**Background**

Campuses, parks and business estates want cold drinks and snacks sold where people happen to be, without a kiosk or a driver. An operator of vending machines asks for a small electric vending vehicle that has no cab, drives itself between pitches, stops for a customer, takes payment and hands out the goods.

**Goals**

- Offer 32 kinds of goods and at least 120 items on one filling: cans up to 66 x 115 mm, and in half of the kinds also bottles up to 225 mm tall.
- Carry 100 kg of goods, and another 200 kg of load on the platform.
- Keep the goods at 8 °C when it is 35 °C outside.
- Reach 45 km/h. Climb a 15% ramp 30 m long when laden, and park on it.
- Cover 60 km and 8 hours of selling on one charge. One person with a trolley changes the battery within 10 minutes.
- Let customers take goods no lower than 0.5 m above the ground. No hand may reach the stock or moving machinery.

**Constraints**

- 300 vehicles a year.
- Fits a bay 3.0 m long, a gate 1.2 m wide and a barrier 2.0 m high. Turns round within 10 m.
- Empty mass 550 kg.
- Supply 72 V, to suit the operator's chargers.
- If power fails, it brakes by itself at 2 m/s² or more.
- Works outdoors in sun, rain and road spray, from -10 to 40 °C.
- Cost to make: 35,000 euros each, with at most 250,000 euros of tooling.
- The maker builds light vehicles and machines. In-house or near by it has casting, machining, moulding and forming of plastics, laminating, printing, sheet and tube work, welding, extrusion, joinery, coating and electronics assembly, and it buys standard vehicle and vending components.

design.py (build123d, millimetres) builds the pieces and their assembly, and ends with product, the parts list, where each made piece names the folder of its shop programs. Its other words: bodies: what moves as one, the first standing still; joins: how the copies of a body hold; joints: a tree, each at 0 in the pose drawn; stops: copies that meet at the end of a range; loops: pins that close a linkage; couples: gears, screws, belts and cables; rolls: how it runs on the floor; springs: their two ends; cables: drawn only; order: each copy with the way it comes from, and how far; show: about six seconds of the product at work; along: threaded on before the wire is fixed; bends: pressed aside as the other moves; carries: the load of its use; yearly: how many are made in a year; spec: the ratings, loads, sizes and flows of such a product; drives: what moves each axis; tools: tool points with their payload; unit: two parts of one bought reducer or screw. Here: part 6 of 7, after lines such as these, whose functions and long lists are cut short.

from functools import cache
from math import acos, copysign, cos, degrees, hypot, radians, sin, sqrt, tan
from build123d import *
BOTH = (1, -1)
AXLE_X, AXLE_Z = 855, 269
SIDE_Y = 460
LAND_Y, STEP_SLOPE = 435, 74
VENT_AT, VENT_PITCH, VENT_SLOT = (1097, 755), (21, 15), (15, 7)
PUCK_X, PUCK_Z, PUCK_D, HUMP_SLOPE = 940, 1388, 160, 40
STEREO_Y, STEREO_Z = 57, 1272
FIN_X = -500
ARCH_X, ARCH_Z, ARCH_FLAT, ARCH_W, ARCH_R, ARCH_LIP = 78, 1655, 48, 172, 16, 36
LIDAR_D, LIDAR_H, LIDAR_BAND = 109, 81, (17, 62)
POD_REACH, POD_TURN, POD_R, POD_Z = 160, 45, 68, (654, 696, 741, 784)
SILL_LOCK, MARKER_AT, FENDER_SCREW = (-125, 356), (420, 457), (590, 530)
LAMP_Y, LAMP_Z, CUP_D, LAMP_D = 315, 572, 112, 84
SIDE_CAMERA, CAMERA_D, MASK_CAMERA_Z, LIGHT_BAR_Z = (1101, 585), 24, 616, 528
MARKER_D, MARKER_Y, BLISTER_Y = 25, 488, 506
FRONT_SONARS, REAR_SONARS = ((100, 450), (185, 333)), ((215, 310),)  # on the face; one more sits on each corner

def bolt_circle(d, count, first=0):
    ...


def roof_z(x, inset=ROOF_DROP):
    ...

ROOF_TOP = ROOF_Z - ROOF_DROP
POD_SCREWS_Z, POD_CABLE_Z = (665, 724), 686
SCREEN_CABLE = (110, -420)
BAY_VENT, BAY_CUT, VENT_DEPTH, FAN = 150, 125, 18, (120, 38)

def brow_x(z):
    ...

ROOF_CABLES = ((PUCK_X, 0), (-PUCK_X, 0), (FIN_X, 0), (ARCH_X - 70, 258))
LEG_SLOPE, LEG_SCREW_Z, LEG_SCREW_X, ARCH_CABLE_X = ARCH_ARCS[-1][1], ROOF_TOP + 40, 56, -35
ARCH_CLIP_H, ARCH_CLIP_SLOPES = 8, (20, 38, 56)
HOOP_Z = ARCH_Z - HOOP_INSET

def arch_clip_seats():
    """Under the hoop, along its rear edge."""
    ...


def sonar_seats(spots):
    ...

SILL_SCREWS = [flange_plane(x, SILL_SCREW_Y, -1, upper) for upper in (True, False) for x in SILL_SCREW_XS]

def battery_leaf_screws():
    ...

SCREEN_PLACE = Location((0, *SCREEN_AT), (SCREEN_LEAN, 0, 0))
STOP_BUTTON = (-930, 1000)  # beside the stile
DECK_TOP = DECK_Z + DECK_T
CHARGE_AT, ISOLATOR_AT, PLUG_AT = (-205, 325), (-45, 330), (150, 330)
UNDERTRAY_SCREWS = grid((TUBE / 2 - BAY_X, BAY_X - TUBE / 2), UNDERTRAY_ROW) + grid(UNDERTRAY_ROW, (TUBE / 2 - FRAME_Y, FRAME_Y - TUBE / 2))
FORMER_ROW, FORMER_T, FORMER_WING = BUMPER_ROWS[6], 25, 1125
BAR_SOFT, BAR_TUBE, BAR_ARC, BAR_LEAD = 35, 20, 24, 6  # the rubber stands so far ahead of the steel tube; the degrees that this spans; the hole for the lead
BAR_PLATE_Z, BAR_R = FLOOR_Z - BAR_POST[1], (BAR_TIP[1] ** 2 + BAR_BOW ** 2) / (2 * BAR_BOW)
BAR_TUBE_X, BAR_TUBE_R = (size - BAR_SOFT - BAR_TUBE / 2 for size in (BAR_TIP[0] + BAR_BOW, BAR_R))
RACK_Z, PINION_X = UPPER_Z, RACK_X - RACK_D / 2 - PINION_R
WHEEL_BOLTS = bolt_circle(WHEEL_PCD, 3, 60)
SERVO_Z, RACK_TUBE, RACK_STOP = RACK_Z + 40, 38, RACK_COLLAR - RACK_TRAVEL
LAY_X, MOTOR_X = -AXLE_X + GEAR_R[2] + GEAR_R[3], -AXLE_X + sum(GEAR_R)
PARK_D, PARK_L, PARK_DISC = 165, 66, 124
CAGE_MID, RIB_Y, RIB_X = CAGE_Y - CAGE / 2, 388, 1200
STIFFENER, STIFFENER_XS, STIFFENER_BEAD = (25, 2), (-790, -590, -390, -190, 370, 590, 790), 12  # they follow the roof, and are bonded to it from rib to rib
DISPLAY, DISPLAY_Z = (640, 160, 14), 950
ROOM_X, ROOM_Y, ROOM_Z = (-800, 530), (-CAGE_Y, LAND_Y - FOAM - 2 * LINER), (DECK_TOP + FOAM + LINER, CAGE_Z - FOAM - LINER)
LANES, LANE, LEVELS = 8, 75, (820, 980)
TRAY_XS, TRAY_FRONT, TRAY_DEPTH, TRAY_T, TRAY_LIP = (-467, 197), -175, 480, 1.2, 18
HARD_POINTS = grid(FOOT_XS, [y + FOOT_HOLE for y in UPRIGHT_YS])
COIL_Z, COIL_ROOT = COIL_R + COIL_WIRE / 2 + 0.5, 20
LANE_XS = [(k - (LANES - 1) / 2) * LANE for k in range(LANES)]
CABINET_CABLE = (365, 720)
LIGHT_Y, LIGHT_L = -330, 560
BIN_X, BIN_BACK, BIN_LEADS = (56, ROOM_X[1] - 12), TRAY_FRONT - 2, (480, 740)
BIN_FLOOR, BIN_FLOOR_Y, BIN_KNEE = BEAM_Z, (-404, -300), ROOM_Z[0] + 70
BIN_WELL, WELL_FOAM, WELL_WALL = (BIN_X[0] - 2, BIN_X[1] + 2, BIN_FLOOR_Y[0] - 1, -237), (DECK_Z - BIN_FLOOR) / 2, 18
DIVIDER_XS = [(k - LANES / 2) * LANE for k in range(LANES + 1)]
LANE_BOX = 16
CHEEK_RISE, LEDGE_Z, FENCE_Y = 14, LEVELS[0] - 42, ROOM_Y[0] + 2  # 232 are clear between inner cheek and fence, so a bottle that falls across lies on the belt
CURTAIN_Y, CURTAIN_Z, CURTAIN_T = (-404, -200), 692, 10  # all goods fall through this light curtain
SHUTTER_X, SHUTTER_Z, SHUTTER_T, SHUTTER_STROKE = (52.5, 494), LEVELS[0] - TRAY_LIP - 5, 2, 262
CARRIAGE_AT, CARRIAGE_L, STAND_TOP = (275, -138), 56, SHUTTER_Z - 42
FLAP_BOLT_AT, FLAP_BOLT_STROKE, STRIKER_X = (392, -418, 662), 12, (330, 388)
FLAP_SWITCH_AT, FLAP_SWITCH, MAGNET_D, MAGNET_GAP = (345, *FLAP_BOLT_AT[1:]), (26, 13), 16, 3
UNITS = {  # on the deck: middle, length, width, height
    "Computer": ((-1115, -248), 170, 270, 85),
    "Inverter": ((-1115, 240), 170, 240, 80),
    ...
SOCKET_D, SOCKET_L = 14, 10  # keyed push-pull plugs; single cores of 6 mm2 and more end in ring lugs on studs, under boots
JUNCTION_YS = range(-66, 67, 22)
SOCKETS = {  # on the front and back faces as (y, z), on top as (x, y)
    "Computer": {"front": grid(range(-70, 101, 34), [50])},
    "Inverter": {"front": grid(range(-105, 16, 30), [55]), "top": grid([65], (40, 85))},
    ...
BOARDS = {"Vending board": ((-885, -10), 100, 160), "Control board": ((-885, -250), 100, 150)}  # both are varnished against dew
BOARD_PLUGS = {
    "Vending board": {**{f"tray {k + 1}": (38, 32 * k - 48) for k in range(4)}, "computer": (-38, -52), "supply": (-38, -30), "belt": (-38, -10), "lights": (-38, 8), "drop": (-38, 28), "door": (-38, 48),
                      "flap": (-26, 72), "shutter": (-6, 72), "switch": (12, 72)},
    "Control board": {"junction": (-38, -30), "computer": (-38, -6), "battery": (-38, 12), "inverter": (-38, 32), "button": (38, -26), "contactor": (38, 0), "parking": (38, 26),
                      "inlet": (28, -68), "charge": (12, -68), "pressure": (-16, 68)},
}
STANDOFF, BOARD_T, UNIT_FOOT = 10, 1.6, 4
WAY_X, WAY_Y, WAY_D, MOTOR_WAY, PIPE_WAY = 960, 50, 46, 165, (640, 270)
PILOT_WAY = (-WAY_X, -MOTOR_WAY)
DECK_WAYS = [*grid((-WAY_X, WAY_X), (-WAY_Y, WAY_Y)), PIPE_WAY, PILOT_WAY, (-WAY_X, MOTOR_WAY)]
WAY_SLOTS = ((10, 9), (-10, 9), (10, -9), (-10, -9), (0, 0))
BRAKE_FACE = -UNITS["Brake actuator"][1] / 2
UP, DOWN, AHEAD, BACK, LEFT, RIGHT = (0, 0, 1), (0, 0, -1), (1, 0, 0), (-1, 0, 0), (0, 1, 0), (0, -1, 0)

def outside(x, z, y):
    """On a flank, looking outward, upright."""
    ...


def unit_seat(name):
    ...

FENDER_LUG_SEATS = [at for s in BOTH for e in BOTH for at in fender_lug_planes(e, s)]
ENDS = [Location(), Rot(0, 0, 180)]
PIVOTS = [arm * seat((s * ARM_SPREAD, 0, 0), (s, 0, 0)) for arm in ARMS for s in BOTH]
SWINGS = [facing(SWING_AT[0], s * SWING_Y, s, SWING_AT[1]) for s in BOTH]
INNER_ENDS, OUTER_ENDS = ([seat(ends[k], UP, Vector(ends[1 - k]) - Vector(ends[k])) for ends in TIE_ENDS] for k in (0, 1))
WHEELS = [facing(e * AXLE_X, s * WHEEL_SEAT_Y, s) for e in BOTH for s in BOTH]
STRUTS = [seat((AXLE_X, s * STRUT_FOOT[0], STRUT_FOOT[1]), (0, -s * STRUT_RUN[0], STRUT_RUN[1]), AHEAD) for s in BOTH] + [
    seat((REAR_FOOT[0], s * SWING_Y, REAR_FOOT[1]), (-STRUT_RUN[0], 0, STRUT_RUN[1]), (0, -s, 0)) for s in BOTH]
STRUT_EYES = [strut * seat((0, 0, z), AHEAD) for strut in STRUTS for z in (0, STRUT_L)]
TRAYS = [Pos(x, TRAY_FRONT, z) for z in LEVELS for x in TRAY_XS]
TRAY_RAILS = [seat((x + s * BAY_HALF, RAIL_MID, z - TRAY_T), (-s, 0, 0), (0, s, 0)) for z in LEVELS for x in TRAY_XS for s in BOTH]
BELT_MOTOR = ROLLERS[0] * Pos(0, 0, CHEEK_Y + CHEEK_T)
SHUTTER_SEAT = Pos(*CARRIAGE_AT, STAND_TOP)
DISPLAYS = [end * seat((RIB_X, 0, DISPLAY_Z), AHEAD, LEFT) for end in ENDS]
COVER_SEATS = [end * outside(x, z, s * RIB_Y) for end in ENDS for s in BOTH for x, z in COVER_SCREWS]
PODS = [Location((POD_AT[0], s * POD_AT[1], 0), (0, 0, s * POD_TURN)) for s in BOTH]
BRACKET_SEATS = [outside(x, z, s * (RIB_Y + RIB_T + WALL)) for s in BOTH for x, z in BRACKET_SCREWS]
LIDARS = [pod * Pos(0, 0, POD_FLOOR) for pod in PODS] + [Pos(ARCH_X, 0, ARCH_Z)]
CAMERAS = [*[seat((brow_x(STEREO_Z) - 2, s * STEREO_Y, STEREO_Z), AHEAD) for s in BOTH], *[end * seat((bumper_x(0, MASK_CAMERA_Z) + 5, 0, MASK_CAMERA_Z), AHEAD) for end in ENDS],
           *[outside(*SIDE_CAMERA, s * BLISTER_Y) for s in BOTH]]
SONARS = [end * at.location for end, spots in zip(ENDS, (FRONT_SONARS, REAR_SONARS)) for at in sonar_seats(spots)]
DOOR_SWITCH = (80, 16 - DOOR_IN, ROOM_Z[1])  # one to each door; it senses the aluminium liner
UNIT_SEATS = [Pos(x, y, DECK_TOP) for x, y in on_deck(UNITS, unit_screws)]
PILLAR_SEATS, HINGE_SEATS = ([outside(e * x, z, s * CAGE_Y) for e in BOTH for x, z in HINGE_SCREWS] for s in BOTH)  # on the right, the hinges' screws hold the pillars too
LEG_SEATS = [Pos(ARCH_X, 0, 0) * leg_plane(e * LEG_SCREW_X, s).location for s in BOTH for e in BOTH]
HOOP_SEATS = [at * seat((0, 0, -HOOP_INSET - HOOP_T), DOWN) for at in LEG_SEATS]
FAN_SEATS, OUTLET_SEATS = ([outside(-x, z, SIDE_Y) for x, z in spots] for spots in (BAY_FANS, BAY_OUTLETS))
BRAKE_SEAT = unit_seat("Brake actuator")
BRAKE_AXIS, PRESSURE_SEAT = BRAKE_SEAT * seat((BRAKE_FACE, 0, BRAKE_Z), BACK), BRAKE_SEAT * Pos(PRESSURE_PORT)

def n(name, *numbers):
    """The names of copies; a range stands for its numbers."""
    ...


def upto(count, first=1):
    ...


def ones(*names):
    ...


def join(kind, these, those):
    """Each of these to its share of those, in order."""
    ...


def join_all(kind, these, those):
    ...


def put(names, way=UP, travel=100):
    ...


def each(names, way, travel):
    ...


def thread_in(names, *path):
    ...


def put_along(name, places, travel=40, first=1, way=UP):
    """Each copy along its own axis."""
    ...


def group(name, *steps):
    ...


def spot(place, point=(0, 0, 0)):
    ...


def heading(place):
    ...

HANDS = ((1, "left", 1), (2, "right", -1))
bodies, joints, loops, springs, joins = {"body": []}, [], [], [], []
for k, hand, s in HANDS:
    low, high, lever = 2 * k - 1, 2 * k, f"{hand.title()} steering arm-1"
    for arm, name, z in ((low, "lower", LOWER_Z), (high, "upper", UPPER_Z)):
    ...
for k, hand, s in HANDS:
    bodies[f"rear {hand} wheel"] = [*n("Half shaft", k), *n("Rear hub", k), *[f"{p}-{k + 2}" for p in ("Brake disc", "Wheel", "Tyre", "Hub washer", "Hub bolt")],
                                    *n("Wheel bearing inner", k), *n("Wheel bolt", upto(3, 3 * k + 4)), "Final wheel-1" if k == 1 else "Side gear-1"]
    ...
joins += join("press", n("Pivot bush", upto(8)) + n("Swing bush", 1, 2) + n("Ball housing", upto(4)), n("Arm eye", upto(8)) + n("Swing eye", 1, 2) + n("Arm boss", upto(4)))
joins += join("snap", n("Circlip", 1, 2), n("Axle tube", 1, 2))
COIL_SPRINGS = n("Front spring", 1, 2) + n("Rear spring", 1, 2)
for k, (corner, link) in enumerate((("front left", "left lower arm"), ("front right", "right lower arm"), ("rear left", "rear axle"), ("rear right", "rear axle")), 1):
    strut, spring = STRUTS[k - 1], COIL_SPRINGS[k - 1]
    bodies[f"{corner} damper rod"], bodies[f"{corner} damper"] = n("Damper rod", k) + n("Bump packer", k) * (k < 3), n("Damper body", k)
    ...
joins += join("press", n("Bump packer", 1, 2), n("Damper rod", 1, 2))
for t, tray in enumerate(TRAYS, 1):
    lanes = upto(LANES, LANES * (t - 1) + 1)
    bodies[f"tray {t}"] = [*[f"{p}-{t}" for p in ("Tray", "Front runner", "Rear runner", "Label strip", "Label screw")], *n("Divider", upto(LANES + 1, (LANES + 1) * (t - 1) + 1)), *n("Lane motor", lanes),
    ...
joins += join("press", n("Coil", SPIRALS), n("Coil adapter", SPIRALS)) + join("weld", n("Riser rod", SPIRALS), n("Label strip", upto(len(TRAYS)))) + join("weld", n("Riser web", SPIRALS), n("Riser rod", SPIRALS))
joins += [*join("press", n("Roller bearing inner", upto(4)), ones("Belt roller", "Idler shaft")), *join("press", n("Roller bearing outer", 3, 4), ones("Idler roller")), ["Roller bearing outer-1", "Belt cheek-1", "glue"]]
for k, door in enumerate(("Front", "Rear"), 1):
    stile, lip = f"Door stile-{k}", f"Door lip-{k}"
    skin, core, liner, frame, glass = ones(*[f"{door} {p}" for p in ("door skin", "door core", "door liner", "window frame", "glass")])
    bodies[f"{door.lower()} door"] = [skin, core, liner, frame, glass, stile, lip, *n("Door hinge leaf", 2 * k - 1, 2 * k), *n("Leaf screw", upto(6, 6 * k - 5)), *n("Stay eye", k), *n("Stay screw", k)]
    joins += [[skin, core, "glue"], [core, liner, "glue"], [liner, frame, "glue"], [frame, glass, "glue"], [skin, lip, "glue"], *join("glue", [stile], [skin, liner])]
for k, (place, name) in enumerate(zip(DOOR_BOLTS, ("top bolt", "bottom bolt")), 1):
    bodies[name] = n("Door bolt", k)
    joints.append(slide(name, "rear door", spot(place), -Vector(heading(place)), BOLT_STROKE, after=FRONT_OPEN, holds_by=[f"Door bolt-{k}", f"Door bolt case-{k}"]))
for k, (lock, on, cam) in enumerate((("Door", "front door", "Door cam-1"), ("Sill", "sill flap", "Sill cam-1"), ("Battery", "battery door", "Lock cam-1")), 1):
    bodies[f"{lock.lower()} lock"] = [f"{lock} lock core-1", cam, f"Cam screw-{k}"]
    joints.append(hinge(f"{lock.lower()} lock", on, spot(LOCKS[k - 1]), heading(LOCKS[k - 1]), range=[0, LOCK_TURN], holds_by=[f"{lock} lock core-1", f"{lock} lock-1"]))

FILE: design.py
joins += [*join("glue", ones("Mullion spacer"), ones("Rear door liner", "Mullion")), ["Meeting seal-1", "Mullion-1", "glue"], *join("glue", ones("Hatch seal", "Shutter keeper"), ones("Front door liner")), ["Flap striker-1", "Pickup flap-1", "weld"]]
joins += join("glue", ones("Battery door"), n("Battery hinge leaf", 1, 2))
joins += [*join("glue", ones("Pickup flap"), ones("Flap frame", "Flap grip")), ["Flap frame-1", "Flap pane-1", "glue"], ["Front glass-1", "Window blind-1", "glue"], ["Lock plate-1", "Battery door-1", "glue"],
          *join("press", n("Flush stud", upto(16)), ones("Front door skin", "Pickup flap", "Sill flap", "Pickup bin")), ["Flush stud-17", "Flap striker-1", "press"]]

# The frame and the cage are MIG welded; the dividers' tabs are tacked under the trays, and the risers' webs between their wires
STIFFENERS, STIFFENER_BEADS = (n(name, upto(len(STIFFENER_XS))) for name in ("Roof stiffener", "Stiffener bead"))
joins += [
    *join_all("weld", n("Sill tube", 1, 2), n("Floor beam", 1, 2) + n("Battery rail", 1, 2)), *join("weld", n("Nose rail", 1, 2), n("Floor beam", 1)),
    *join("weld", n("Frame post", upto(4)), n("Floor beam", 2, 1)), *join("weld", n("Frame post", 5, 7, 6, 8), n("Nose rail", 1, 2)), *join("weld", n("Frame post", 1, 3, 5, 7, 2, 4, 6, 8), n("Top rail", 1, 2)),
    *join("weld", n("Battery hook", 1, 2) + n("Battery boss", 1, 2), n("Battery rail", 1, 2, 1, 2)), *join("weld", n("Battery boss", 1, 2), ones("Flank plate")),
    *join("weld", n("Rail gusset", 1, 2), n("Top rail", 1, 2)), *join("weld", n("Rail gusset", 1, 2), n("Frame post", 1, 2)),
    *join_all("weld", n("Top rail", 1, 2), n("End beam", 1, 2) + n("Deck beam", 1, 2, 3) + n("Cage beam", 1, 2)), *join("weld", n("Flank plate", 1, 2), n("Sill tube", 1, 2)),
    *join_all("weld", n("Flank plate", 1, 2), n("Deck beam", 1, 3) + n("Cage beam", 1, 2)), *join("weld", n("Wheel liner", 1, 3, 2, 4), n("Flank plate", 1, 2)),
    *join("weld", n("Fender boss", upto(4)), n("Flank plate", 1, 2)), *join("weld", n("Pivot plate", upto(8)), n("Frame post", 7, 5, 6, 8)), *join("weld", n("Frame lug", upto(4)), n("Top rail", 1, 2)),
    *join("weld", n("Frame lug", upto(8, 5)), n("Cage beam", 2) + n("Floor beam", 2)), *join("weld", ones("Rack plate"), n("Frame post", 5, 6)), *join("weld", n("Bar post", 1, 2), n("Nose rail", 1, 2)),
    ["Socket plate-1", "Sill tube-2", "weld"], *join("weld", n("Sill lug", upto(18)), n("Flank plate", 2, 1, 2)), *join("weld", n("Bar arm", 1, 2), ones("Bar carrier")),
    *join("weld", n("Upright foot", upto(8)), n("Upright", upto(4, 3), upto(4, 3))), *join("weld", n("Middle foot", upto(4)), n("Upright", 1, 7, 2, 8) * 2),
    *join("weld", n("Cage foot", upto(4)), n("Cage post", upto(4))), *join("weld", n("Cage post", 1, 3, 2, 4), n("Cant rail", 1, 2)),
    *join_all("weld", n("Roof bow", upto(5)), n("Cant rail", 1, 2) + n("Roof rib", 1, 2)), *join_all("weld", n("Display carrier", 1, 2) + ones("Arch beam"), n("Roof rib", 1, 2)),
    *join("weld", n("Divider", upto(len(TRAYS) * len(DIVIDER_XS))), n("Tray", upto(4))), *join("weld", ones("Bin wall", "Bin end"), ones("Pickup bin")),
    *join_all("weld", STIFFENERS, n("Roof rib", 1, 2)), *join("weld", n("Panel stile", 1, 2), n("Cage post", 1, 3)), *join("weld", n("Panel stile", 1, 2), ones("Panel rail")),
    *join("weld", n("Pod bracket", 1, 2), n("Pod plate", 1, 2)), ["Lidar spacer-1", "Arch hoop-1", "weld"]]
DECK_NUTS, POST_NUTS = n("Rivet nut", upto(len(UNIT_SEATS))), n("Rivet nut", upto(len(HINGE_SEATS), len(UNIT_SEATS) + 1))
FLOOR_NUTS, BOW_NUTS, ARCH_NUTS = n("Frame rivet nut", upto(6, 15)), n("Frame rivet nut", upto(6, 21)), n("Frame rivet nut", upto(4, 27))
PILLAR_NUTS = n("Rivet nut", upto(len(PILLAR_SEATS), len(DECK_NUTS + POST_NUTS) + 1))
STAY_NUTS = n("Rivet nut", upto(2, len(DECK_NUTS + POST_NUTS + PILLAR_NUTS) + 1))
KEEPER_NUTS, EDGE_NUTS = n("Frame rivet nut", upto(4, 31)), n("Frame rivet nut", upto(16, 35))
joins += [*join("crimp", DECK_NUTS, ones("Deck")), *join("crimp", POST_NUTS, n("Cage post", 2, 4)), *join("crimp", PILLAR_NUTS, n("Cage post", 1, 3)),
          *join("crimp", n("Frame rivet nut", upto(6)), n("End beam", 1, 2)), *join("crimp", n("Frame rivet nut", upto(8, 7)), n("Cage beam", 1, 2)),
          *join("crimp", FLOOR_NUTS, ones("Deck")), *join("crimp", BOW_NUTS, n("Roof bow", 2, 3, 4)), *join("crimp", ARCH_NUTS, ones("Arch beam")), *join("crimp", STAY_NUTS, n("Cant rail", 2)),
          *join("crimp", KEEPER_NUTS, ["Cant rail-2", "Deck-1"]), *join("crimp", EDGE_NUTS, ["Panel stile-1", "Panel rail-1", "Panel stile-2", "Panel rail-1"])]
# Cabinet and skin are bonded with polyurethane adhesive. It also fills the seams of the skin and beds the screws through the roof; only the thick beads are drawn
# Lamps, cameras, sonars, speakers, terminal, stop button, isolator, charging inlet and air inlet sit on gaskets under their own ring nuts or clips, and come out for changing
# Grommets and the gland snap in with a second lip behind the wall
PILLARS = ones("Front left pillar", "Rear left pillar", "Front right pillar", "Rear right pillar")
FOAMS, LINERS = ones("Floor foam", "Ceiling foam"), ones("Floor liner", "Ceiling liner")
joins += [
    *join("glue", ones("Deck"), n("Deck beam", 1, 2, 3) + ones("Floor foam")), *join("glue", FOAMS, LINERS),
    *join_all("glue", LINERS, ones("Rear wall foam", "Front wall foam")), *join("glue", ones("Rear wall foam", "Front wall foam"), ones("Rear wall liner", "Front wall liner")),
    *join("glue", ones("Back foam"), ones("Back liner", "Back skin") + FOAMS), *join("glue", ones("Cabinet face"), ones("Rear wall foam", "Front wall foam", "Door seal") + FOAMS),
    *join("glue", ones("Ceiling liner"), n("Cabinet light", 1, 2)), *join("glue", ones("Floor liner"), n("Belt foot", 1, 2) + ones("Pickup bin")),
    *join("glue", n("Well frame", 1, 2), ["Deck-1", "Well frame-2", "Well bottom-1"]), *join("glue", ones("Bulkhead"), ["Cage post-4", "Rear wall foam-1"]), *join("glue", ones("Rail bead"), ones("Panel rail", "Back skin")),
    ["Drain valve-1", "Well bottom-1", "glue"], ["Drain valve-2", "Cooling unit-1", "press"],
    *join("glue", STIFFENER_BEADS, STIFFENERS), *join("glue", STIFFENER_BEADS, ones("Roof")),
    *join("snap", ["Bay fan-1", "Bay outlet-1", "Bay fan-2", "Bay outlet-2"], ones("Vented quarter", "Rear side panel")),
    *join("glue", n("Roof bead", 1, 2), n("Roof rib", 1, 2)), *join("glue", ones("Roof"), n("Roof bead", 1, 2) + n("Edge seal", 1, 2)), *join("glue", n("Header bead", 1, 2, 1, 2), n("Cant rail", 1, 2) + ones("Left header", "Right header")),
    *join("glue", n("Cover stile", upto(4)), n("End cover", 1, 2)), *join("press", n("Cover insert", upto(8)), n("Cover stile", upto(4))),
    *join("glue", n("Lidar plate", 1, 2, 3), n("Pod base", 1, 2) + ones("Arch")), *join("press", n("Lidar dowel", upto(6)), n("Lidar plate", 1, 2, 3)), *join("glue", ones("Camera bar"), n("Camera", 1, 2)), *join("glue", n("Arch clip", 1, 2, 3), ones("Arch hoop")),
    *join("glue", PILLARS[::2], n("Speaker", 1, 2)),
    *join("glue", PILLARS, n("Panel boss", upto(20))), *join("glue", ones("Left header"), n("Panel boss", upto(4, 21), upto(4, 29))), *join("glue", ones("Back skin"), n("Panel boss", upto(4, 25), upto(4, 33))),
    *join("glue", ones("Roof"), ones("Left roof rail", "Right roof rail") + n("Gnss antenna", 1, 2) + ones("Fin antenna", "Stop lamp")), *join("glue", n("Camera", 1, 2), ones("Roof")), *join("glue", ones("Screen pod"), ones("Right header", "Terminal")),
    *join("glue", n("Bumper web", upto(4)), n("Bumper former", 1, 2)), *join("glue", n("Bumper web", upto(4)), ones("Front bumper", "Rear bumper")),
    *join("glue", n("Bumper former", 1, 2), ones("Front bumper", "Front mask", "Rear bumper", "Rear mask")), *join("glue", ones("Front mask", "Rear mask"), n("Lamp cup", upto(4))),
    *join("glue", ones("Front mask", "Rear mask"), n("Camera", 3, 4)), *join("glue", ones("Front bumper"), n("Sonar", upto(6)) + ones("Left blister", "Right blister")),
    *join("glue", ones("Left blister", "Right blister"), n("Camera", 5, 6)), *join("glue", ones("Rear bumper"), n("Sonar", upto(4, 7)) + ones("Left cap", "Right cap")),
    *join("glue", ones("Front left fender", "Front right fender"), n("Marker", 1, 2)),
    *join("glue", ones("Socket plate"), ones("Charge inlet", "Isolator")), *join("press", n("Marker grommet", 1, 2), n("Flank plate", 1, 2)),
    *join("press", n("Cable bush", upto(len(DECK_WAYS) - 1)) + ones("Motor gland"), ones("Deck")), *join("press", n("Lidar grommet", 1, 2, 3), n("Pod plate", 1, 2) + ones("Roof")), *join("glue", n("Door switch", 1, 2), ones("Ceiling liner")),
    *join("glue", n("Drop sensor", 1, 2), ones("Bin wall", "Front wall liner")), *join("glue", ones("Belt ledge"), n("Upright", 1, 3, 7)), ["Flap lock-1", "Pickup bin-1", "glue"], ["Shutter stand-1", "Floor liner-1", "glue"],
    ["Wall duct-1", "Front wall liner-1", "glue"], ["Ceiling duct-1", "Ceiling liner-1", "glue"], ["Air inlet-1", "Front side panel-1", "glue"], ["Terminal glass-1", "Terminal-1", "glue"], ["Camera hood-1", "Front mask-1", "glue"], ["Type plate-1", "Rear quarter-1", "glue"],
    ["Sill panel-1", "Flank plate-2", "glue"], ["Light bar-1", "Front mask-1", "glue"], ["Contact strip-1", "Bar carrier-1", "glue"], ["Stop button-1", "Rear side panel-1", "glue"]]


def fit_strut(k, way):
    along, eyes = heading(STRUTS[k - 1]), STRUT_EYES[2 * k - 2:2 * k]
    rod = group(f"rod {k}", put(n("Damper rod", k) + n("Damper sleeve", 2 * k)), *[put(n("Bump packer", k), -Vector(along), 140)] * (k < 3))
    return [group(f"strut {k}", put(n("Damper body", k) + n("Damper sleeve", 2 * k - 1)), put(COIL_SPRINGS[k - 1], along, 160), rod, put(f"@rod {k}", along, 170)), put(f"@strut {k}", way, 340),
            *put_along("Strut bolt", eyes, 60 if k < 3 else 75, 2 * k - 1), *put_along("Strut nut", eyes, 18, 2 * k - 1, DOWN)]


# Order of assembly
order = [
    put(n("Sill tube", 1)), put(n("Floor beam", 1, 2)), put(n("Sill tube", 2), RIGHT), put(n("Nose rail", 1, 2)), put(n("Bar post", 1, 2), DOWN), put(n("Battery rail", 1, 2)),
    put(n("Battery hook", 1, 2) + n("Battery boss", 1, 2)), put(n("Frame post", upto(8))),
    put(n("Pivot plate", upto(4)), LEFT), put(n("Pivot plate", upto(4, 5)), RIGHT), put("Rack plate-1", BACK), put(n("Top rail", 1, 2)), put(n("Rail gusset", 1, 2), (-1, 0, -1), 300),
    put(n("Frame lug", 1, 2), LEFT), put(n("Frame lug", 3, 4), RIGHT), put(n("End beam", 1, 2)), put(n("Deck beam", 1, 2, 3) + n("Cage beam", 1, 2)), put(n("Frame lug", upto(4, 5)), DOWN),
    put(n("Frame lug", upto(4, 9)), BACK), put("Socket plate-1", RIGHT), put("Flank plate-1", LEFT), put("Flank plate-2", RIGHT),
    put(n("Wheel liner", upto(4)), DOWN, 450), put(n("Fender boss", 1, 2) + n("Sill lug", upto(6, 7)), LEFT), put(n("Fender boss", 3, 4) + n("Sill lug", upto(6), upto(6, 13)), RIGHT),
    put(n("Frame rivet nut", upto(6)), DOWN, 20), put(n("Frame rivet nut", upto(8, 7)), UP, 20), put(n("Slide strip", 1, 2), LEFT, 900), put(n("Strip screw", upto(6)), UP, 20), put("Battery plug-1", LEFT), put(n("Plug screw", 1, 2), RIGHT, 30), put(ones("Charge inlet", "Isolator"), RIGHT),
    put(ones("Rack housing", "Rack", "Pinion") + n("Rack bellows", 1, 2), BACK, 60), put(n("Rack bolt", upto(4)), AHEAD, 25), thread_in(ones("Steering servo", "Steering output"), (0, 0, 42), (80, 0, 0), (0, 0, 200)), put(n("Servo screw", upto(4)), UP, 70)]
for k, hand, s in HANDS:
    out, low, high = (0, s, 0), 2 * k - 1, 2 * k
    for arm in (low, high):
        pair = (2 * arm - 1, 2 * arm)
        order += [group(f"wishbone {arm}", put(n("Arm boss", arm)), put(n("Wishbone leg", *pair)), put(n("Arm eye", *pair), (0, -s, 0)), *([put(n("Arm lug", low, high))] if arm == low else []),
                        *[put(n("Pivot bush", j) + n("Pivot sleeve", j), heading(PIVOTS[j - 1]), 45) for j in pair], put(n("Ball housing", arm) + n("Ball stud", arm), DOWN, 40)), put(f"@wishbone {arm}", out, 150),
                  *put_along("Pivot bolt", PIVOTS[2 * arm - 2:2 * arm], 70, pair[0]), *put_along("Pivot nut", PIVOTS[2 * arm - 2:2 * arm], 16, pair[0], DOWN), *(fit_strut(k, out) if arm == low else [])]
    along = Plane(INNER_ENDS[k - 1]).x_dir
    order += [put(n("Inner rod end", k) + n("Inner rod stud", k), out, 40), put(n("Inner jam nut", k), along, 30), put(n("Tie rod", k), along, 30),
              group(f"rod end {k}", put(n("Outer rod end", k) + n("Outer rod stud", k)), put(n("Outer jam nut", k), -along, 30)), put(f"@rod end {k}", along, 40),
              group(f"{hand} knuckle", put(n("Knuckle web", k)), put(n("Spindle", k), out), put(n("Knuckle foot", k), DOWN), put(f"{hand.title()} steering arm-1")), put(f"@{hand} knuckle", DOWN, 35),
              *each(n("Ball nut", low, 4 + k), DOWN, 18), thread_in(n("Ball nut", high), (0, 0, -18), (70, 0, 0), (0, s * 200, 0)),
              group(f"{hand} hub", put(n("Front hub", k)), put(n("Hub bearing inner", k) + n("Hub bearing outer", k), (0, -s, 0), 55), put(n("Circlip", 2 + k), (0, -s, 0), 20)), put(f"@{hand} hub", out)]
order += [
    group("gearbox", put(ones("Gear case", "Final wheel", "Side gear", "Layshaft", "Input shaft")), put(ones("Motor stator", "Motor rotor"), LEFT, 50), put(n("Motor bolt", upto(4)), LEFT, 30),
          put(ones("Parking brake", "Parking disc"), RIGHT, 50), put(n("Parking screw", upto(3)), RIGHT, 85)),
    *[group(f"{hand} half axle", put(n("Axle tube", k)), put(n("Trailing arm", k + 1), (0, s, 0), 200), put(n("Swing eye", k), (0, s, 0)), put(n("Arm web", k), (0, s, 0)), put(n("Trailing arm", 3 * k - 2), (0, s, 0), 150),
            put(n("Axle flange", k), (0, -s, 0), 20), put(n("Caliper plate", k), (0, s, 0), 60), put(n("Swing bush", k) + n("Swing sleeve", k), (0, s, 0), 55)) for k, hand, s in HANDS],
    group("rear axle", put("@gearbox"), *[step for k, hand, s in HANDS for step in (
        put(f"@{hand} half axle", (0, s, 0)), *each(n("Flange bolt", upto(6, 6 * k - 5)), (0, s, 0), 30),
        group(f"{hand} shaft", put(n("Half shaft", k)), put(n("Wheel bearing inner", k) + n("Wheel bearing outer", k), (0, s, 0), 70)),
        put(f"@{hand} shaft", (0, s, 0), 450), put(n("Circlip", k), (0, s, 0), 50), put(n("Rear hub", k), (0, s, 0), 60))]),
    put("@rear axle", DOWN, 300), *put_along("Swing bolt", SWINGS, 80), *put_along("Swing nut", SWINGS, 18, 1, DOWN)]
order += [
    *fit_strut(3, (-1, 0, -1)), *fit_strut(4, (-1, 0, -1)), *put_along("Hub washer", WHEELS), *put_along("Hub bolt", WHEELS), *put_along("Brake disc", WHEELS, 70),
    put(n("Caliper", upto(4)), BACK, 70), *[thread_in(n("Caliper bolt", k), (0, -s * 28, 0), (-130, 0, 0), (0, s * 250, 0)) for k, s in enumerate((1, 1, -1, -1) * 2, 1)],
    put("Undertray-1", DOWN), *[put(n(name, upto(len(UNDERTRAY_SCREWS))), DOWN, 20) for name in ("Undertray washer", "Undertray screw")],
    group("deck", put("Deck-1"), *each(n("Well frame", 1, 2) + ones("Well bottom", "Drain valve"), DOWN, 50)), put("@deck"),
    put(n("Cable bush", upto(len(DECK_WAYS) - 1)) + ones("Motor gland")), put(DECK_NUTS + FLOOR_NUTS + KEEPER_NUTS[2:], UP, 20),
    # cabinet
    put("Floor foam-1"), put(n("Hard point", upto(6)) + n("Keeper spacer", 3, 4)), put("Floor liner-1"), put("Bolt keeper-2"), put(n("Keeper screw", 3, 4), UP, 50),
    put("Back foam-1"), put("Back skin-1", UP, 700), put("Back liner-1"), put(ones("Rear wall foam", "Front wall foam")), put(ones("Rear wall liner", "Front wall liner"), UP, 700),
    *[step for k in upto(4) for step in (group(f"upright {k}", put(n("Upright", k + 2)), put(n("Upright foot", k), DOWN), put(n("Upright foot", k + 4))), put(f"@upright {k}", UP, 700))],
    *[step for k in upto(2) for step in (group(f"pair {k}", put(n("Middle foot", k)), *each(n("Upright", k, k + 6), UP, 700), put(n("Middle foot", k + 2))), put(f"@pair {k}", UP, 700))],
    put(n("Upright screw", upto(6)), UP, 50), put("Wall duct-1", UP, 700),
    group("bin", put("Pickup bin-1"), put(n("Flush stud", upto(4, 13)), DOWN, 15), put("Bin wall-1", BACK), put("Bin end-1", AHEAD), put("Drop sensor-1", BACK), put(ones("Flap lock", "Flap bolt", "Flap switch")),
          put(n("Stud nut", upto(4, 13)), UP, 15)), put("@bin", UP, 750),
    group("idler", put("Idler roller-1"), put(n("Roller bearing inner", 3) + n("Roller bearing outer", 3), LEFT, 20), put("Idler shaft-1", RIGHT, 230), put(n("Roller bearing inner", 4) + n("Roller bearing outer", 4), RIGHT, 20)),
    group("drive roller", put("Belt roller-1"), *[put(n("Roller bearing inner", k) + n("Roller bearing outer", k), (0, s, 0), 50) for k, hand, s in HANDS]),
    group("conveyor", put("Belt cheek-1"), put(ones("Belt motor", "Belt output"), LEFT), put(n("Belt motor screw", 1, 2), RIGHT, 20),
          put("Belt bed-1", RIGHT), put(n("Belt foot", 1, 2), RIGHT), put(n("Cheek screw", upto(5)), LEFT, 20), put("@drive roller", RIGHT, 40), put("@idler", BACK, 60), put("Belt-1", RIGHT, 220), put("Outer cheek-1", RIGHT),
          put("Belt fence-1", RIGHT), put(n("Cheek screw", upto(5, 6)), RIGHT, 20), put(n("Jack screw", 1, 2), BACK, 45)),
    put("@conveyor", UP, 700), thread_in("Belt ledge-1", (0, 0, 100), (0, -400, 0)), put("Belt guard-1", UP, 600), put(n("Guard screw", upto(4)), AHEAD, 15),
    *[put(n("Tray rail", 2 * t - (s > 0)) + n(f"{end} runner", t) + n("Tray latch", 2 * t - (s > 0)), (-s, 0, 0), 30) for t in upto(len(TRAYS)) for end, s in zip(("Front", "Rear"), BOTH)],
    *[thread_in(n("Rail screw", 2 * k - 1, 2 * k), tuple(60 * Vector(heading(rail))), (0, 0, 700)) for k, rail in enumerate(TRAY_RAILS, 1)],
    put("Drop sensor-2", RIGHT, 300),
    put("Shutter stand-1", UP, 700), put(ones("Shutter slide", "Shutter carriage"), UP, 600), put(n("Stand screw", upto(4)), UP, 50),
    put("Cabinet face-1", UP, 700), put("Door seal-1", UP, 700), put("Shutter-1", RIGHT, 400), put(n("Shutter screw", upto(4)), UP, 15),
    put("Ceiling duct-1"), put("Ceiling liner-1"), put("Ceiling foam-1"), put(n("Hard point", upto(6, 7)) + n("Keeper spacer", 1, 2)), put(n("Cabinet light", 1, 2), DOWN, 30)]
for t in upto(len(TRAYS)):
    lanes = upto(LANES, LANES * (t - 1) + 1)
    order += [group(f"tray {t}", put(n("Tray", t)), put(n("Divider", upto(LANES + 1, (LANES + 1) * (t - 1) + 1))), put(n("Lane motor", lanes) + n("Lane shaft", lanes), LEFT, 30),
                    put(n("Lane screw", upto(2 * LANES, 2 * lanes[0] - 1)), RIGHT, 15),
                    *[step for k in lanes for step in (group(f"spiral {k}", put(n("Coil", k)), put(n("Coil adapter", k), BACK, 35)), put(f"@spiral {k}", RIGHT, 500))], put(n("Adapter screw", lanes), RIGHT, 15),
                    group(f"risers {t}", put(n("Label strip", t)), put(n("Riser rod", lanes)), put(n("Riser web", lanes), AHEAD, 30)), put(f"@risers {t}", RIGHT, 480), put(n("Label screw", t), RIGHT, 15)),
              put(f"@tray {t}", RIGHT, 820), put(n("Tray screw", 4 * t - 3, 4 * t - 1), RIGHT, 20), thread_in(n("Tray screw", 4 * t - 2, 4 * t), (0, 0, 120), (0, -800, 0))]
order += [
    thread_in(n("Door switch", 1, 2), (0, 0, -20), (0, -100, 0)),
    # electrics and cage
    put("Cooling unit-1", AHEAD), group("brake unit", put(ones("Brake actuator", "Brake rod")), put(n("Brake standoff", 1, 2), BACK, 20),
                                        *each(["Spring seat-1", "Brake spring-1", "Spring seat-2", "Push rod-1"], BACK, 160),  # in a press
                                        put("Master cylinder-1", BACK, 30), put(n("Master screw", 1, 2), BACK, 25), put("Pressure switch-1")), put("@brake unit"),
    put(ones("Computer", "Inverter", "Backup battery", "Contactor box") + n("Converter", 1, 2) + n("Junction box", 1, 2)), put(n("Unit screw", upto(4 * len(UNITS))), UP, 20), put("Drain valve-2", DOWN),
    put(n("Board standoff", upto(8)), UP, 20), put(ones("Vending board", "Control board")), put(n("Board screw", upto(8)), UP, 20),
    group("cage", put(n("Cant rail", 1)), put(n("Roof bow", upto(5))), put(n("Cant rail", 2)), put(n("Cage post", upto(4)), DOWN), put(n("Cage foot", upto(4)), DOWN), put(POST_NUTS, RIGHT, 20), put(PILLAR_NUTS, LEFT, 20), put(n("Roof rib", 1, 2), UP, 750),
          put(ones("Arch beam") + STIFFENERS), put(n("Panel stile", 1, 2), LEFT), put("Panel rail-1", LEFT), put(EDGE_NUTS, LEFT, 20),
          put(ARCH_NUTS, UP, 20), put(BOW_NUTS + STAY_NUTS + KEEPER_NUTS[:2], DOWN, 20), put(n("Stay eye", 3, 4), DOWN), put(n("Stay screw", 3, 4), DOWN, 20), put("Bulkhead-1", RIGHT),
          put("Display carrier-1", BACK, 40), put("Display carrier-2", AHEAD, 40), *put_along("Display", DISPLAYS), put(n("Display screw", upto(4)), BACK, 20), put(n("Display screw", upto(4, 5)), AHEAD, 20)),
    put("@cage", UP, 750), *each(n("Cage screw", upto(8)), UP, 150), put("Rail bead-1"),
    thread_in("Bolt keeper-1", (0, 0, -20), (0, -100, 0)), thread_in(n("Keeper screw", 1, 2), (0, 0, -80), (0, -100, 0)),
    *[thread_in(n("Upright screw", k), (0, 0, -80), (-60 if x > 0 else 60, 0, 0), (0, -800, 0)) for k, (x, y) in enumerate(HARD_POINTS, 7)],
    # upper skin
    *[group(f"lidar plate {k}", put(n("Lidar plate", k)), put(n("Lidar dowel", 2 * k - 1, 2 * k), UP, 15)) for k in upto(len(LIDARS))],
    group("arch", put("Arch-1"), put("@lidar plate 3", DOWN, 40)),
    group("hoop", put("Arch hoop-1"), put("Lidar spacer-1"), *put_along("Arch standoff", LEG_SEATS), *put_along("Arch screw", HOOP_SEATS, 20, 5), *put_along("Arch clip", arch_clip_seats(), 30)),
    group("roof", put("Roof-1"), put("Lidar grommet-3"), put(n("Gnss antenna", 1, 2) + ones("Fin antenna")), put(n("Camera", 1, 2), AHEAD, 50), put("Camera bar-1", BACK, 20), put("Stop lamp-1", BACK)),
    put(n("Roof bead", 1, 2), UP, 250), put(STIFFENER_BEADS), put("@roof", UP, 250), put("@hoop"), put(n("Foot screw", upto(4)), UP, 25),
    put("@arch"), *put_along("Arch screw", LEG_SEATS, 20), put(n("Lidar case", 3) + n("Lidar window", 3)), put("Hoop screw-1", DOWN, 45),
    *[step for k, hand, s in HANDS for step in (
        group(f"{hand} roof rail", put(f"{hand.title()} roof rail-1"), put(n("Rail inlay", k), (0, -s, 0)), put(n("Inlay screw", upto(9, 9 * k - 8)), (0, -s, 0), 20)), put(f"@{hand} roof rail"))],
    *[step for k, out in enumerate((AHEAD, BACK), 1) for step in (
        group(f"end cover {k}", put(n("End cover", k)), put(n("Cover stile", 2 * k - 1, 2 * k), -Vector(out), 150), *put_along("Cover insert", COVER_SEATS[4 * k - 4:4 * k], 15, 4 * k - 3, DOWN)), put(f"@end cover {k}", out, 200))]]
for k, hand, s in HANDS:
    out, inward = (0, s, 0), -Plane(PODS[k - 1]).x_dir
    order += [put(n("Edge seal", k) + n("Header bead", k), out),
              group(f"{hand} pod", put(n("Pod base", k)), put(f"@lidar plate {k}", DOWN, 40), put(n("Lidar case", k) + n("Lidar window", k)), put(n("Lidar screw", k), DOWN), put(n("Pod cap", k)), put(n("Pod cap screw", 2 * k - 1, 2 * k), DOWN)),
              group(f"{hand} bracket", put(n("Pod plate", k)), put(n("Pod bracket", k), inward)),
              group(f"{hand} pillar", put(f"Front {hand} pillar-1"), put(f"@{hand} pod", -inward), put(f"@{hand} bracket", inward), put(n("Lidar grommet", k), inward, 25), put(n("Pod screw", 2 * k - 1, 2 * k), inward, 25),
                    *[thread_in(nut, tuple(-12 * inward), (0, 0, -100)) for nut in n("Pod nut", 2 * k, 2 * k - 1)],
                    put(n("Speaker", k), out, 50)), put(f"@{hand} pillar", out, 150), put(f"Rear {hand} pillar-1", out), put(f"{hand.title()} header-1", out),
              put(n("Panel boss", upto(10, 10 * k - 9)), out, 50)]
order += [
    put(n("Pillar screw", upto(len(PILLAR_SEATS))), LEFT, 25), *put_along("Bracket screw", BRACKET_SEATS, 70), *put_along("Cover screw", COVER_SEATS, 80), put(n("Panel boss", upto(16, 21)), LEFT),

    put("Screen pod-1", (0, -1, 1)), put(ones("Terminal", "Terminal glass"), -Plane(SCREEN_PLACE).y_dir, 40),
    # lower skin
    *[step for k, end, out in ((1, "Front", AHEAD), (2, "Rear", BACK)) for step in (
        group(f"bumper {k}", put(n("Bumper former", k)), put(n("Bumper web", 2 * k - 1, 2 * k), DOWN), put(f"{end} bumper-1", out, 400), put(f"{end} mask-1", out)), put(f"@bumper {k}", out, 400))],
    put(n("Former screw", upto(6)), DOWN, 45), group("contact bar", put("Bar carrier-1"), put(n("Bar arm", 1, 2), DOWN), put("Contact strip-1", AHEAD)), put("@contact bar", DOWN), put(n("Bar screw", 1, 2), DOWN, 30),
    put("Marker grommet-1", LEFT), put("Marker grommet-2", RIGHT),
    put("Camera hood-1", AHEAD), put(n("Lamp cup", 1, 2) + n("Headlamp lens", 1, 2) + n("Camera", 3) + ones("Light bar"), AHEAD), put(n("Lamp cup", 3, 4) + n("Tail lamp lens", 1, 2) + n("Camera", 4), BACK), *put_along("Sonar", SONARS),
    put(ones("Left cap", "Left blister", "Front left fender", "Rear left fender"), LEFT), put(ones("Right cap", "Right blister", "Front right fender", "Rear right fender"), RIGHT),
    put(n("Camera", 5) + n("Marker", 1) + n("Panel screw", 37, 38), LEFT, 50), put(n("Camera", 6) + n("Marker", 2) + n("Panel screw", 39, 40), RIGHT, 50), put("Battery-1", LEFT, 900),
    put(n("Battery bolt", 1, 2), LEFT, 30),
    *[thread_in(n("Fender screw", k), tuple(12 * at.z_dir), (0, 0, copysign(50, at.z_dir.Z)), (0, copysign(100, at.origin.Y), 0)) for k, at in enumerate(FENDER_LUG_SEATS, 1)],
    put(ones("Front side panel", "Rear side panel"), LEFT), put(ones("Stop button", "Air inlet") + ["Bay fan-2", "Bay outlet-2"], LEFT), put(n("Panel screw", upto(16, 21), upto(16, 41)), LEFT, 20),
    group("sill flap", put("Sill flap-1"), put(n("Flush stud", upto(4, 9)), RIGHT, 15), put(n("Sill hinge base", 1, 2) + n("Sill hinge leaf", 1, 2), LEFT), put(n("Stud nut", upto(4, 9)), LEFT, 15),
          put(ones("Sill lock", "Sill lock core"), RIGHT), *each(["Lock nut-2", "Sill cam-1", "Cam screw-2"], LEFT, 50)),
    put("@sill flap", RIGHT), put(n("Sill hinge screw", upto(4)), RIGHT, 15), put("Sill panel-1", RIGHT), *[step for name in ("Sill washer", "Sill screw") for step in put_along(name, [at.location for at in SILL_SCREWS], 15)],
    group("battery door", put("Battery door-1"), put("Lock plate-1", RIGHT), put(ones("Battery lock", "Battery lock core"), LEFT), *each(["Lock nut-3", "Lock cam-1", "Cam screw-3"], RIGHT, 60),
          put(n("Battery hinge base", 1, 2) + n("Battery hinge leaf", 1, 2), DOWN), *put_along("Battery leaf screw", [at.location for at in battery_leaf_screws()], 15, 1, DOWN)),
    thread_in("@battery door", (0, 0, -22), (0, 120, 0)), put(n("Battery hinge screw", upto(4)), LEFT, 20),
    # doors and wheels
    group("striker", put("Flap striker-1"), put("Flush stud-17", RIGHT, 15)),
    group("pickup flap", put("Pickup flap-1"), put(n("Flush stud", upto(4, 5)), RIGHT, 15), put("@striker", LEFT), put(ones("Flap frame", "Flap magnet"), LEFT), put(ones("Flap pane", "Flap grip"), RIGHT))]
for k, door, first in ((2, "Rear", 3), (1, "Front", 1)):
    fittings = [put(n("Flush stud", upto(4)), RIGHT, 15), put("@pickup flap", RIGHT), put(n("Flap hinge base", 1, 2) + n("Flap hinge leaf", 1, 2), LEFT), put(n("Stud nut", upto(8)), LEFT, 15),
                put("Hatch seal-1", LEFT)] if door == "Front" else []
    lock = [put(ones("Door lock", "Door lock core", "Door handle"), RIGHT), put("Lock nut-1", LEFT), put("Shutter keeper-1", LEFT)] if door == "Front" else each(ones("Mullion spacer", "Mullion"), LEFT, 50)
    order += [group(f"{door.lower()} door", put(f"{door} door skin-1"), *fittings, put(f"{door} door core-1", LEFT), put(n("Door stile", k), LEFT), put(f"{door} door liner-1", LEFT), put(f"{door} window frame-1", RIGHT),
                    put(n("Door hinge base", first, first + 1) + n("Door hinge leaf", first, first + 1), LEFT), put(n("Leaf screw", upto(6, 6 * k - 5)), LEFT, 20),
                    put(n("Stay eye", k), LEFT), put(n("Stay screw", k), LEFT, 20), put(n("Door lip", k), RIGHT), *lock),
              put(f"@{door.lower()} door", RIGHT, 150), put(n("Hinge screw", upto(4, 2 * first - 1)), RIGHT, 25)]
    if door == "Rear":
        order += [*[thread_in(n("Door bolt case", k) + n("Door bolt", k), (0, 0, -s * 190), (100, 0, 0), (0, -100, 0)) for k, s in enumerate(BOTH, 1)], put(n("Mullion screw", upto(4)), RIGHT, 20), put("Meeting seal-1", RIGHT)]
order += [*[thread_in(name, (0, 12, 0), (250, 0, 0), (0, -200, 0)) for name in ones("Door cam", "Cam screw")],
          group("front window", put("Front glass-1"), put("Window blind-1", LEFT)), put("@front window", RIGHT), put("Rear glass-1", RIGHT),
          put(ones("Front quarter", "Vented quarter"), LEFT), put(ones("Bay fan", "Bay outlet"), LEFT), put(["Front quarter-2", "Rear quarter-1"], RIGHT), put("Type plate-1", RIGHT), put(n("Panel screw", upto(10)), LEFT, 20), put(n("Panel screw", upto(10, 11)), RIGHT, 20),
          put(n("Wheel", 1, 3) + n("Tyre", 1, 3), LEFT, 220), put(n("Wheel", 2, 4) + n("Tyre", 2, 4), RIGHT, 220), *put_along("Wheel bolt", [wheel for wheel in WHEELS for bolt in WHEEL_BOLTS], 70)]


BAY_Y, OVER_RAIL, NOSE_X, ATTIC_Z = -402, 575, 1257, 1335


def cable(d, finish, *corners, starts_on="body", ends_on="body"):
    """Straight runs with bends of four diameters' radius; the last run moves with ends_on."""
    line = [Vector(c) for c in corners]
    ways = [(b - a).normalized() for a, b in zip(line, line[1:])]
    marks = [(line[0], ways[0])]
    for corner, before, after in zip(line[1:], ways, ways[1:]):
        if reach := round(4 * d * tan(radians(before.get_angle(after)) / 2), 1):
            marks += [(corner - before * reach, before), (corner + after * reach, after)]
    marks.append((line[-1], ways[-1]))
    return {"d": d, "finish": finish, "through": [[ends_on if k >= len(marks) - 2 else starts_on, tuple(at), tuple(way)] for k, (at, way) in enumerate(marks)]}


def lead(place, start, end):
    """Two points on a unit's own axis."""
    return [spot(place, (0, 0, start)), spot(place, (0, 0, end))]


def plug(unit, face, k, reach=30):
    """The mouth of a unit's socket and a point before it."""
    at, length, width, height = UNITS[unit]
    u, v = next(table for kind, table in SOCKETS.items() if kind.lower() in unit.lower())[face][k]
    out = {"front": lambda r: (length / 2 + r, u, v), "back": lambda r: (-length / 2 - r, u, v), "top": lambda r: (u, v, height + r)}[face]
    return [spot(unit_seat(unit), out(SOCKET_L + r)) for r in (0, reach)]


def header(board, name, reach=70):
    (x, y), (u, v) = BOARDS[board][0], BOARD_PLUGS[board][name]
    return [(x + u, y + v, DECK_TOP + STANDOFF + BOARD_T + r) for r in (0, reach)]


def riser(end, side, slot, top):
    """From the run under the deck up through a bush; five cables lie side by side in it."""
    (out, aside), z = WAY_SLOTS[slot], (520, 544, 520, 544, 532)[slot]
    return [(end * (WAY_X + out), side * WAY_Y + aside, height) for height in (z, top)]


def from_bay(x, z, up, y=BAY_Y):
    """From the socket plate over the battery and the top rail to a riser at the rear; leads that start under the bin's well go back from it first."""
    clear = x - 160 * (x > BIN_WELL[0])
    detour = [(x, y, z + 100), (clear, y, z + 100)] * (clear != x)
    return [(x, y, z), *detour, (clear, y, OVER_RAIL), (clear, up[0][1], OVER_RAIL), (clear - 110, *up[0][1:]), *up]


def into(pair):
    return pair[::-1]


def over(pair, z):
    """Comes straight down to a level socket."""
    return [(*pair[1][:2], z), *into(pair)]


# Supply rails
#   72 V 250 A  battery, isolator, contactor box: to the inverter (two 25 mm2 cores), and fused at 25 A to both converters; the charging inlet joins there through a two-pole relay, so its open pins are dead
#   13.8 V 65 A converter (58 A) and backup battery feed the front junction box side by side, each by its own plus and minus of 16 mm2 and its own 80 A fuse, so either one alone steers and brakes;
#               from there at 20 A (2 x 4 mm2) the rear box, the computer and the control board
#   24 V 33 A   converter: cooling unit 13 A, vending board 3 A
# Drivers and inputs
#   traction motor: inverter, three 25 mm2 phases (80 A, and 250 A for ten seconds) and a resolver lead; contactor coil 1 A: two relays in series on the control board;
#     parking brake 5.3 A to lift, chopped to half to hold: a transistor and a third relay there
#   steering servo 25 A (plus and minus of 6 mm2, and a CAN lead) and brake cylinder 13 A (2 x 2.5 mm2, CAN and run line), each with its driver and sensor inside: front junction box
#   32 lane motors 0.2 A with their home switches, each behind a blocking diode: 4 x 8 matrix of the vending board, one loom a tray; belt motor 0.9 A, shutter 0.8 A, flap lock 0.3 A, lights, light curtain, the two door switches in series: vending board
#     spirals, belt and shutter get their supply through a relay whose coil lies in series with the flap switch and the bolt switch, so nothing moves unless the flap is shut and bolted
#   lamps, markers, displays, speakers, sonars, cameras, corner lidars, GNSS antennas, bay fans: the nearer junction box, then by the data trunk to the computer
#   roof lidar, terminal, 4G antenna: computer; battery's protection board, the inverter's enable and the charge relay: control board
#   stop button, contact strip and the inlet's plug contact lie in series with the relays' coils: each one drops the contactor and the brake cylinder's run line, and the spring brakes all four wheels;
#     the parking brake closes at standstill, or by a timer of its own: within 5 s, and after 0.3 s if the pressure switch finds no brake pressure
ORANGE, RED, LEAD, PIPE = "#e0701c rubber", "#a3161b rubber", "black rubber", "#4a4d45 rubber"
FRONT, REAR, BOX, VENDING, CONTROL = "Front junction", "Rear junction", "Contactor box", *BOARDS
cables = [
    cable(10, ORANGE, (PLUG_AT[0] - 62, BAY_Y, PLUG_AT[1]), (ISOLATOR_AT[0] + 12.5, BAY_Y, ISOLATOR_AT[1])),
    *[cable(10, ORANGE, *from_bay(x, z, riser(-1, 1, k, 770)), *into(plug(BOX, "top", 3 - k, 77)))
      for k, (x, z) in ((0, (ISOLATOR_AT[0], ISOLATOR_AT[1] + 12.5)), (2, (PLUG_AT[0], PLUG_AT[1] + 28)), (1, (CHARGE_AT[0], CHARGE_AT[1] + 22)))],
    *[cable(10, ORANGE, *plug(BOX, "top", 5 + k, 115), *into(plug("Inverter", "top", k, 120))) for k in (0, 1)],
    *[cable(9, ORANGE, plug("Inverter", "front", k + 1)[0], (-WAY_X, MOTOR_WAY + 13 * k, 653), (-WAY_X, MOTOR_WAY + 13 * k, 440), (-850, 155 + 24 * k, 362), (MOTOR_X - 40, 155 + 24 * k, 362), ends_on="rear axle")
      for k in (-1, 0, 1)],
    cable(5, LEAD, *plug("Inverter", "front", 3, 24), (13 - WAY_X, MOTOR_WAY, 690), (13 - WAY_X, MOTOR_WAY, 470), (-800, 215, 430), (MOTOR_X, 233, 440), (MOTOR_X, 233, AXLE_Z + 45), ends_on="rear axle"),
    cable(8, ORANGE, *plug(BOX, "top", 0, 57), *into(riser(-1, 1, 3, 750)), *riser(1, 1, 3, 640), *into(plug("Converter 24 V", "back", 0, 45))),
    cable(8, ORANGE, *plug("Converter 24 V", "back", 1, 36), (999, 140, 720), (999, -140, 720), *into(plug("Converter 12 V", "back", 3, 36))),
    cable(8, RED, *plug("Converter 12 V", "back", 1, 40), *into(plug(FRONT, "back", 7, 40))),
    cable(8, LEAD, *plug("Converter 12 V", "back", 0, 52), *into(plug(FRONT, "back", 8, 52))),
    cable(8, LEAD, *plug("Backup battery", "front", 0, 55), *into(plug(FRONT, "back", 9, 105))),
    cable(8, RED, *plug("Backup battery", "front", 1, 100), (975, -120, 690), *into(plug(FRONT, "back", 0, 36))),
    cable(9, RED, *plug(FRONT, "back", 1, 40), *into(riser(1, -1, 1, 648)), *riser(-1, -1, 1, 648), *into(plug(REAR, "back", 5, 40))),
    cable(7, LEAD, plug(FRONT, "back", 2)[0], *into(riser(1, -1, 0, 648)), *riser(-1, -1, 0, 648), plug(REAR, "back", 4)[0]),
    cable(7, RED, *plug("Converter 24 V", "back", 3, 50), (975, 90, 670), (918, 80, 670)),
    cable(5, RED, *plug("Converter 24 V", "back", 2, 25), *into(riser(1, 1, 4, 660)), *riser(-1, 1, 4, 680), *into(header(VENDING, "supply"))),
    cable(6, RED, plug(FRONT, "back", 5)[0], *into(riser(1, 1, 2, 648)), (590, 22, 535), (590, 22, SERVO_Z + 78)),
    cable(6, LEAD, plug(FRONT, "back", 13)[0], *into(riser(1, 1, 0, 622)), (600, 59, 535), (560, 22, 535), (560, 22, SERVO_Z + 78)),
    cable(4, LEAD, plug(FRONT, "back", 10)[0], *into(riser(1, -1, 4, 622)), (PINION_X, 0, 532), (PINION_X, 0, SERVO_Z + 74)),
    cable(8, LEAD, *plug(FRONT, "back", 6, 34), (1001, 130, 760), (1012, 280, 760), *[spot(BRAKE_SEAT, (reach - BRAKE_FACE, 20, 72)) for reach in (37, 0)]),
    cable(4, LEAD, *lead(PRESSURE_SEAT, 30, 70), (*PIPE_WAY, 736), (*PIPE_WAY, OVER_RAIL), (PIPE_WAY[0], -WAY_Y, OVER_RAIL), (600, -WAY_Y, 532), *riser(-1, -1, 4, 680), *into(header(CONTROL, "pressure"))),
    cable(4, LEAD, (CHARGE_AT[0] - 22, BAY_Y, CHARGE_AT[1]), *from_bay(CHARGE_AT[0] - 60, CHARGE_AT[1], [(*PILOT_WAY, z) for z in (532, 700)]), *into(header(CONTROL, "inlet", 90))),
    cable(4, LEAD, *header(CONTROL, "charge", 195), *into(plug(BOX, "top", 7, 112))),
    *[cable(4, LEAD, *lead(at, -VENT_DEPTH - FAN[1], -160), *into(plug(REAR, "top", k, 97))) for at, k in zip(FAN_SEATS, (3, 0))],
    cable(7, LEAD, *plug(REAR, "back", 6, 36), *into(plug("Computer", "front", 5, 32))),
    cable(5, LEAD, *plug(REAR, "back", 3, 40), (-985, -100, 720), *into(header(CONTROL, "junction", 100))),
    cable(4, LEAD, *plug("Computer", "front", 3, 40), *into(header(CONTROL, "computer", 60))),
    cable(4, LEAD, *plug("Computer", "front", 4, 50), *into(header(VENDING, "computer", 60))),
    cable(4, LEAD, *header(CONTROL, "inverter", 130), *over(plug("Inverter", "front", 4, 25), 740)),
    cable(4, LEAD, *header(CONTROL, "contactor", 180), *into(plug(BOX, "top", 4, 97))),
    cable(4, LEAD, *from_bay(PLUG_AT[0] + 35, PLUG_AT[1] + 28, riser(-1, -1, 3, 690), BAY_Y + 14), *into(header(CONTROL, "battery", 80))),
    cable(4, LEAD, *header(CONTROL, "parking", 90), *into(riser(-1, -1, 2, 700)), (-820, -70, 440), (MOTOR_X, -78, 430), (MOTOR_X, -78, AXLE_Z + PARK_D / 2), ends_on="rear axle"),
    cable(4, LEAD, *lead(outside(*STOP_BUTTON, SIDE_Y), -52, -100), (-847, -276, 900), header(CONTROL, "button")[0])]

# Lamps and sensors, alike at both ends
for end, box, spots in zip(ENDS, (FRONT, REAR), (FRONT_SONARS, REAR_SONARS)):
    def nose(k, *corners, d=4):
        """Up behind the bumper to a socket."""
        mouth, before = plug(box, "front", k, NOSE_X - 1185 - 12 * (k % 2 == 0))
        return cable(d, LEAD, *[spot(end, c) for c in corners], before, mouth)

    def top(k, *corners, d=4):
        mouth, before = plug(box, "top", k)
        return cable(d, LEAD, *[spot(end, c) for c in corners], (*mouth[:2], corners[-1][2]), mouth)

    cables += [cable(4, LEAD, *lead(end * CAMERAS[2], -34, -60), *into(plug(box, "front", 6, 20))), top(7, (RIB_X, 0, DISPLAY_Z)), top(1, (PUCK_X, 0, PUCK_Z), (PUCK_X, 0, 1230))]
    for s in BOTH:
        cables.append(nose(6 + 6 * s, (1250, s * (LAMP_Y - CUP_D / 2), LAMP_Z), (1245, s * JUNCTION_YS[-1], LAMP_Z)))
        for k, at in enumerate(sonar_seats(spots)[s < 0::2]):
            back, behind = lead(at.location, -26, -56)
            cables.append(nose(7 + s * (6 - 2 * k), back, behind, (NOSE_X, s * (75 - 15 * k), 480), (NOSE_X, s * (75 - 15 * k), 560)))
    if box == REAR:
        cables.append(top(4, (brow_x(STEREO_Z), 0, STEREO_Z)))
        continue
    cables += [nose(7, (FORMER_ROW[2] - 16, 0, LIGHT_BAR_Z), (NOSE_X, 0, LIGHT_BAR_Z), d=3),
               nose(8, *[(x, 0, BAR_PLATE_Z + BAR_TUBE / 2) for x in (BAR_TUBE_X + BAR_TUBE / 2, 1298)], (1284, 0, 147), (1245, 0, 147), (1245, 40, 480), (1245, 40, 560), d=3)]
    for k, hand, s in HANDS:
        marker = riser(1, s, 0 if s > 0 else 2, 648)
        cables += [top(4 + s, spot(CAMERAS[k - 1], (0, 0, -34)), d=3), top(1 + s, (VENT_AT[0], s * LAND_Y, VENT_AT[1])),
                   top(7 + s, *[spot(PODS[k - 1], (x, 0, POD_CABLE_Z)) for x in (-LIDAR_D / 2, -POD_REACH - 40)], (1140, s * 250, 730), d=6),
                   nose(6 + 4 * s, *lead(CAMERAS[3 + k], -34, -120), (1150, s * 36, OVER_RAIL), (1245, s * 36, OVER_RAIL), d=3),
                   cable(3, LEAD, (MARKER_AT[0], s * (MARKER_Y - 26), MARKER_AT[1]), (MARKER_AT[0], s * 76, MARKER_AT[1]), (520, s * 76, 520), (900, s * 76, 520), *marker, plug(FRONT, "back", 3 + (s > 0))[0])]

# Roof: inside the arch, over the cabinet and down behind it
arch_way = [spot(clip, (along, 0, ARCH_CLIP_H)) for clip in arch_clip_seats() for along in (-20, 20)]
cables += [
    cable(6, LEAD, (ARCH_X + ARCH_CABLE_X, 0, ARCH_Z), (ARCH_X + ARCH_CABLE_X, 0, HOOP_Z - 26), *arch_way, (*ROOF_CABLES[3], ROOF_TOP + 16), (*ROOF_CABLES[3], ATTIC_Z), (-870, 100, ATTIC_Z), (-940, -200, 1100),
          *over(plug("Computer", "front", 1), 900)),
    cable(5, LEAD, spot(SCREEN_PLACE, (SCREEN_CABLE[0], 22, 120)), (*SCREEN_CABLE, 1485), (*SCREEN_CABLE, 1350), (SCREEN_CABLE[0], -330, 1350), (-870, -330, ATTIC_Z), *over(plug("Computer", "front", 0), 900)),
    cable(4, LEAD, (FIN_X, 0, roof_z(FIN_X)), (FIN_X, 0, ATTIC_Z), (-870, -60, ATTIC_Z), *over(plug("Computer", "front", 2), 900))]


def to_cabinet(d, name, k, *corners, **more):
    """From the vending board through the cabinet's rear wall, where putty closes the hole round them."""
    u, v = bolt_circle(30, 12)[k]
    y, z = CABINET_CABLE[0] + u, CABINET_CABLE[1] + v
    start = header(VENDING, name)[0]
    return cable(d, LEAD, start, (*start[:2], z), (-860, 150, z), (-860, y, z), (corners[0][0], y, z), *corners, **more)


def through_bin(aside, up=0):
    return [(BIN_LEADS[0] + aside, BIN_BACK + y, BIN_LEADS[1] + up) for y in (60, -25)]


CAN_Y, CAN_Z, CEILING = TRAY_FRONT + TRAY_DEPTH + TRAY_T + LANE_BOX + 38, COIL_Z + 38, ROOM_Z[1] - 5
for k, tray in enumerate(TRAYS):
    xs, z = [tray.position.X + x for x in LANE_XS], tray.position.Z + CAN_Z
    x, on = xs[0] - 20 - 12 * (k > 1), f"tray {k + 1}"
    slack = [(x, 400, 770), (x, 400, z - 50), (xs[0] + 320, 400, z - 50), (xs[0] + 320, 392, z)]  # this loop opens as the tray is pulled out
    cables.append(to_cabinet(5, on, k, *slack, (xs[0] - 6, 392, z), (xs[0] - 6, CAN_Y, z), ends_on=on))
    cables += [cable(4, LEAD, (a + 6, CAN_Y, z), (a + 6, CAN_Y + 20, z), (b - 6, CAN_Y + 20, z), (b - 6, CAN_Y, z), starts_on=on, ends_on=on) for a, b in zip(xs, xs[1:])]
cables += [
    to_cabinet(5, "belt", 4, *into(lead(BELT_MOTOR, 104, 160))), to_cabinet(3, "drop", 8, (BIN_X[0] - 5, -100, CURTAIN_Z), (BIN_X[0] - 5, CURTAIN_Y[1], CURTAIN_Z)),
    to_cabinet(3, "drop", 5, *through_bin(3), (ROOM_X[1] - 5, -240, BIN_LEADS[1]), (ROOM_X[1] - 5, -240, CURTAIN_Z + 7)),
    to_cabinet(4, "flap", 9, *through_bin(-3), (510, -260, 680), (510, *FLAP_BOLT_AT[1:]), (FLAP_BOLT_AT[0] + 60, *FLAP_BOLT_AT[1:])),
    to_cabinet(3, "switch", 11, *through_bin(0, 4), (514, -260, 684), (514, BIN_FLOOR_Y[0], 628), (FLAP_SWITCH_AT[0], BIN_FLOOR_Y[0], 628),
               *[(FLAP_SWITCH_AT[0], y, FLAP_SWITCH_AT[2]) for y in (BIN_FLOOR_Y[0], FENCE_Y + FLAP_SWITCH[1])]),
    to_cabinet(4, "shutter", 10, *[spot(SHUTTER_SEAT, (0, SHUTTER_STROKE + CARRIAGE_L / 2 + y, 20)) for y in (130, 88)]),
    to_cabinet(4, "lights", 6, (-772, 398, 780), (-772, 398, CEILING), (-772, LIGHT_Y, CEILING), (TRAY_XS[0] - LIGHT_L / 2, LIGHT_Y, CEILING)),
    cable(4, LEAD, (TRAY_XS[0] + LIGHT_L / 2, LIGHT_Y, CEILING), (TRAY_XS[1] - LIGHT_L / 2, LIGHT_Y, CEILING)),
    to_cabinet(3, "door", 7, (-765, 390, 780), (-765, 390, CEILING - 12), (-765, -250, CEILING - 12), (DOOR_SWITCH[0], -250, CEILING - 12), (DOOR_SWITCH[0], -380, CEILING - 12),
               (DOOR_SWITCH[0], -395, CEILING), (DOOR_SWITCH[0], DOOR_SWITCH[1] + 14, CEILING)),
    cable(3, LEAD, *[(e * (DOOR_SWITCH[0] - 5), DOOR_SWITCH[1] + back, CEILING) for e in BOTH for back in (14, 56)[::e]])]
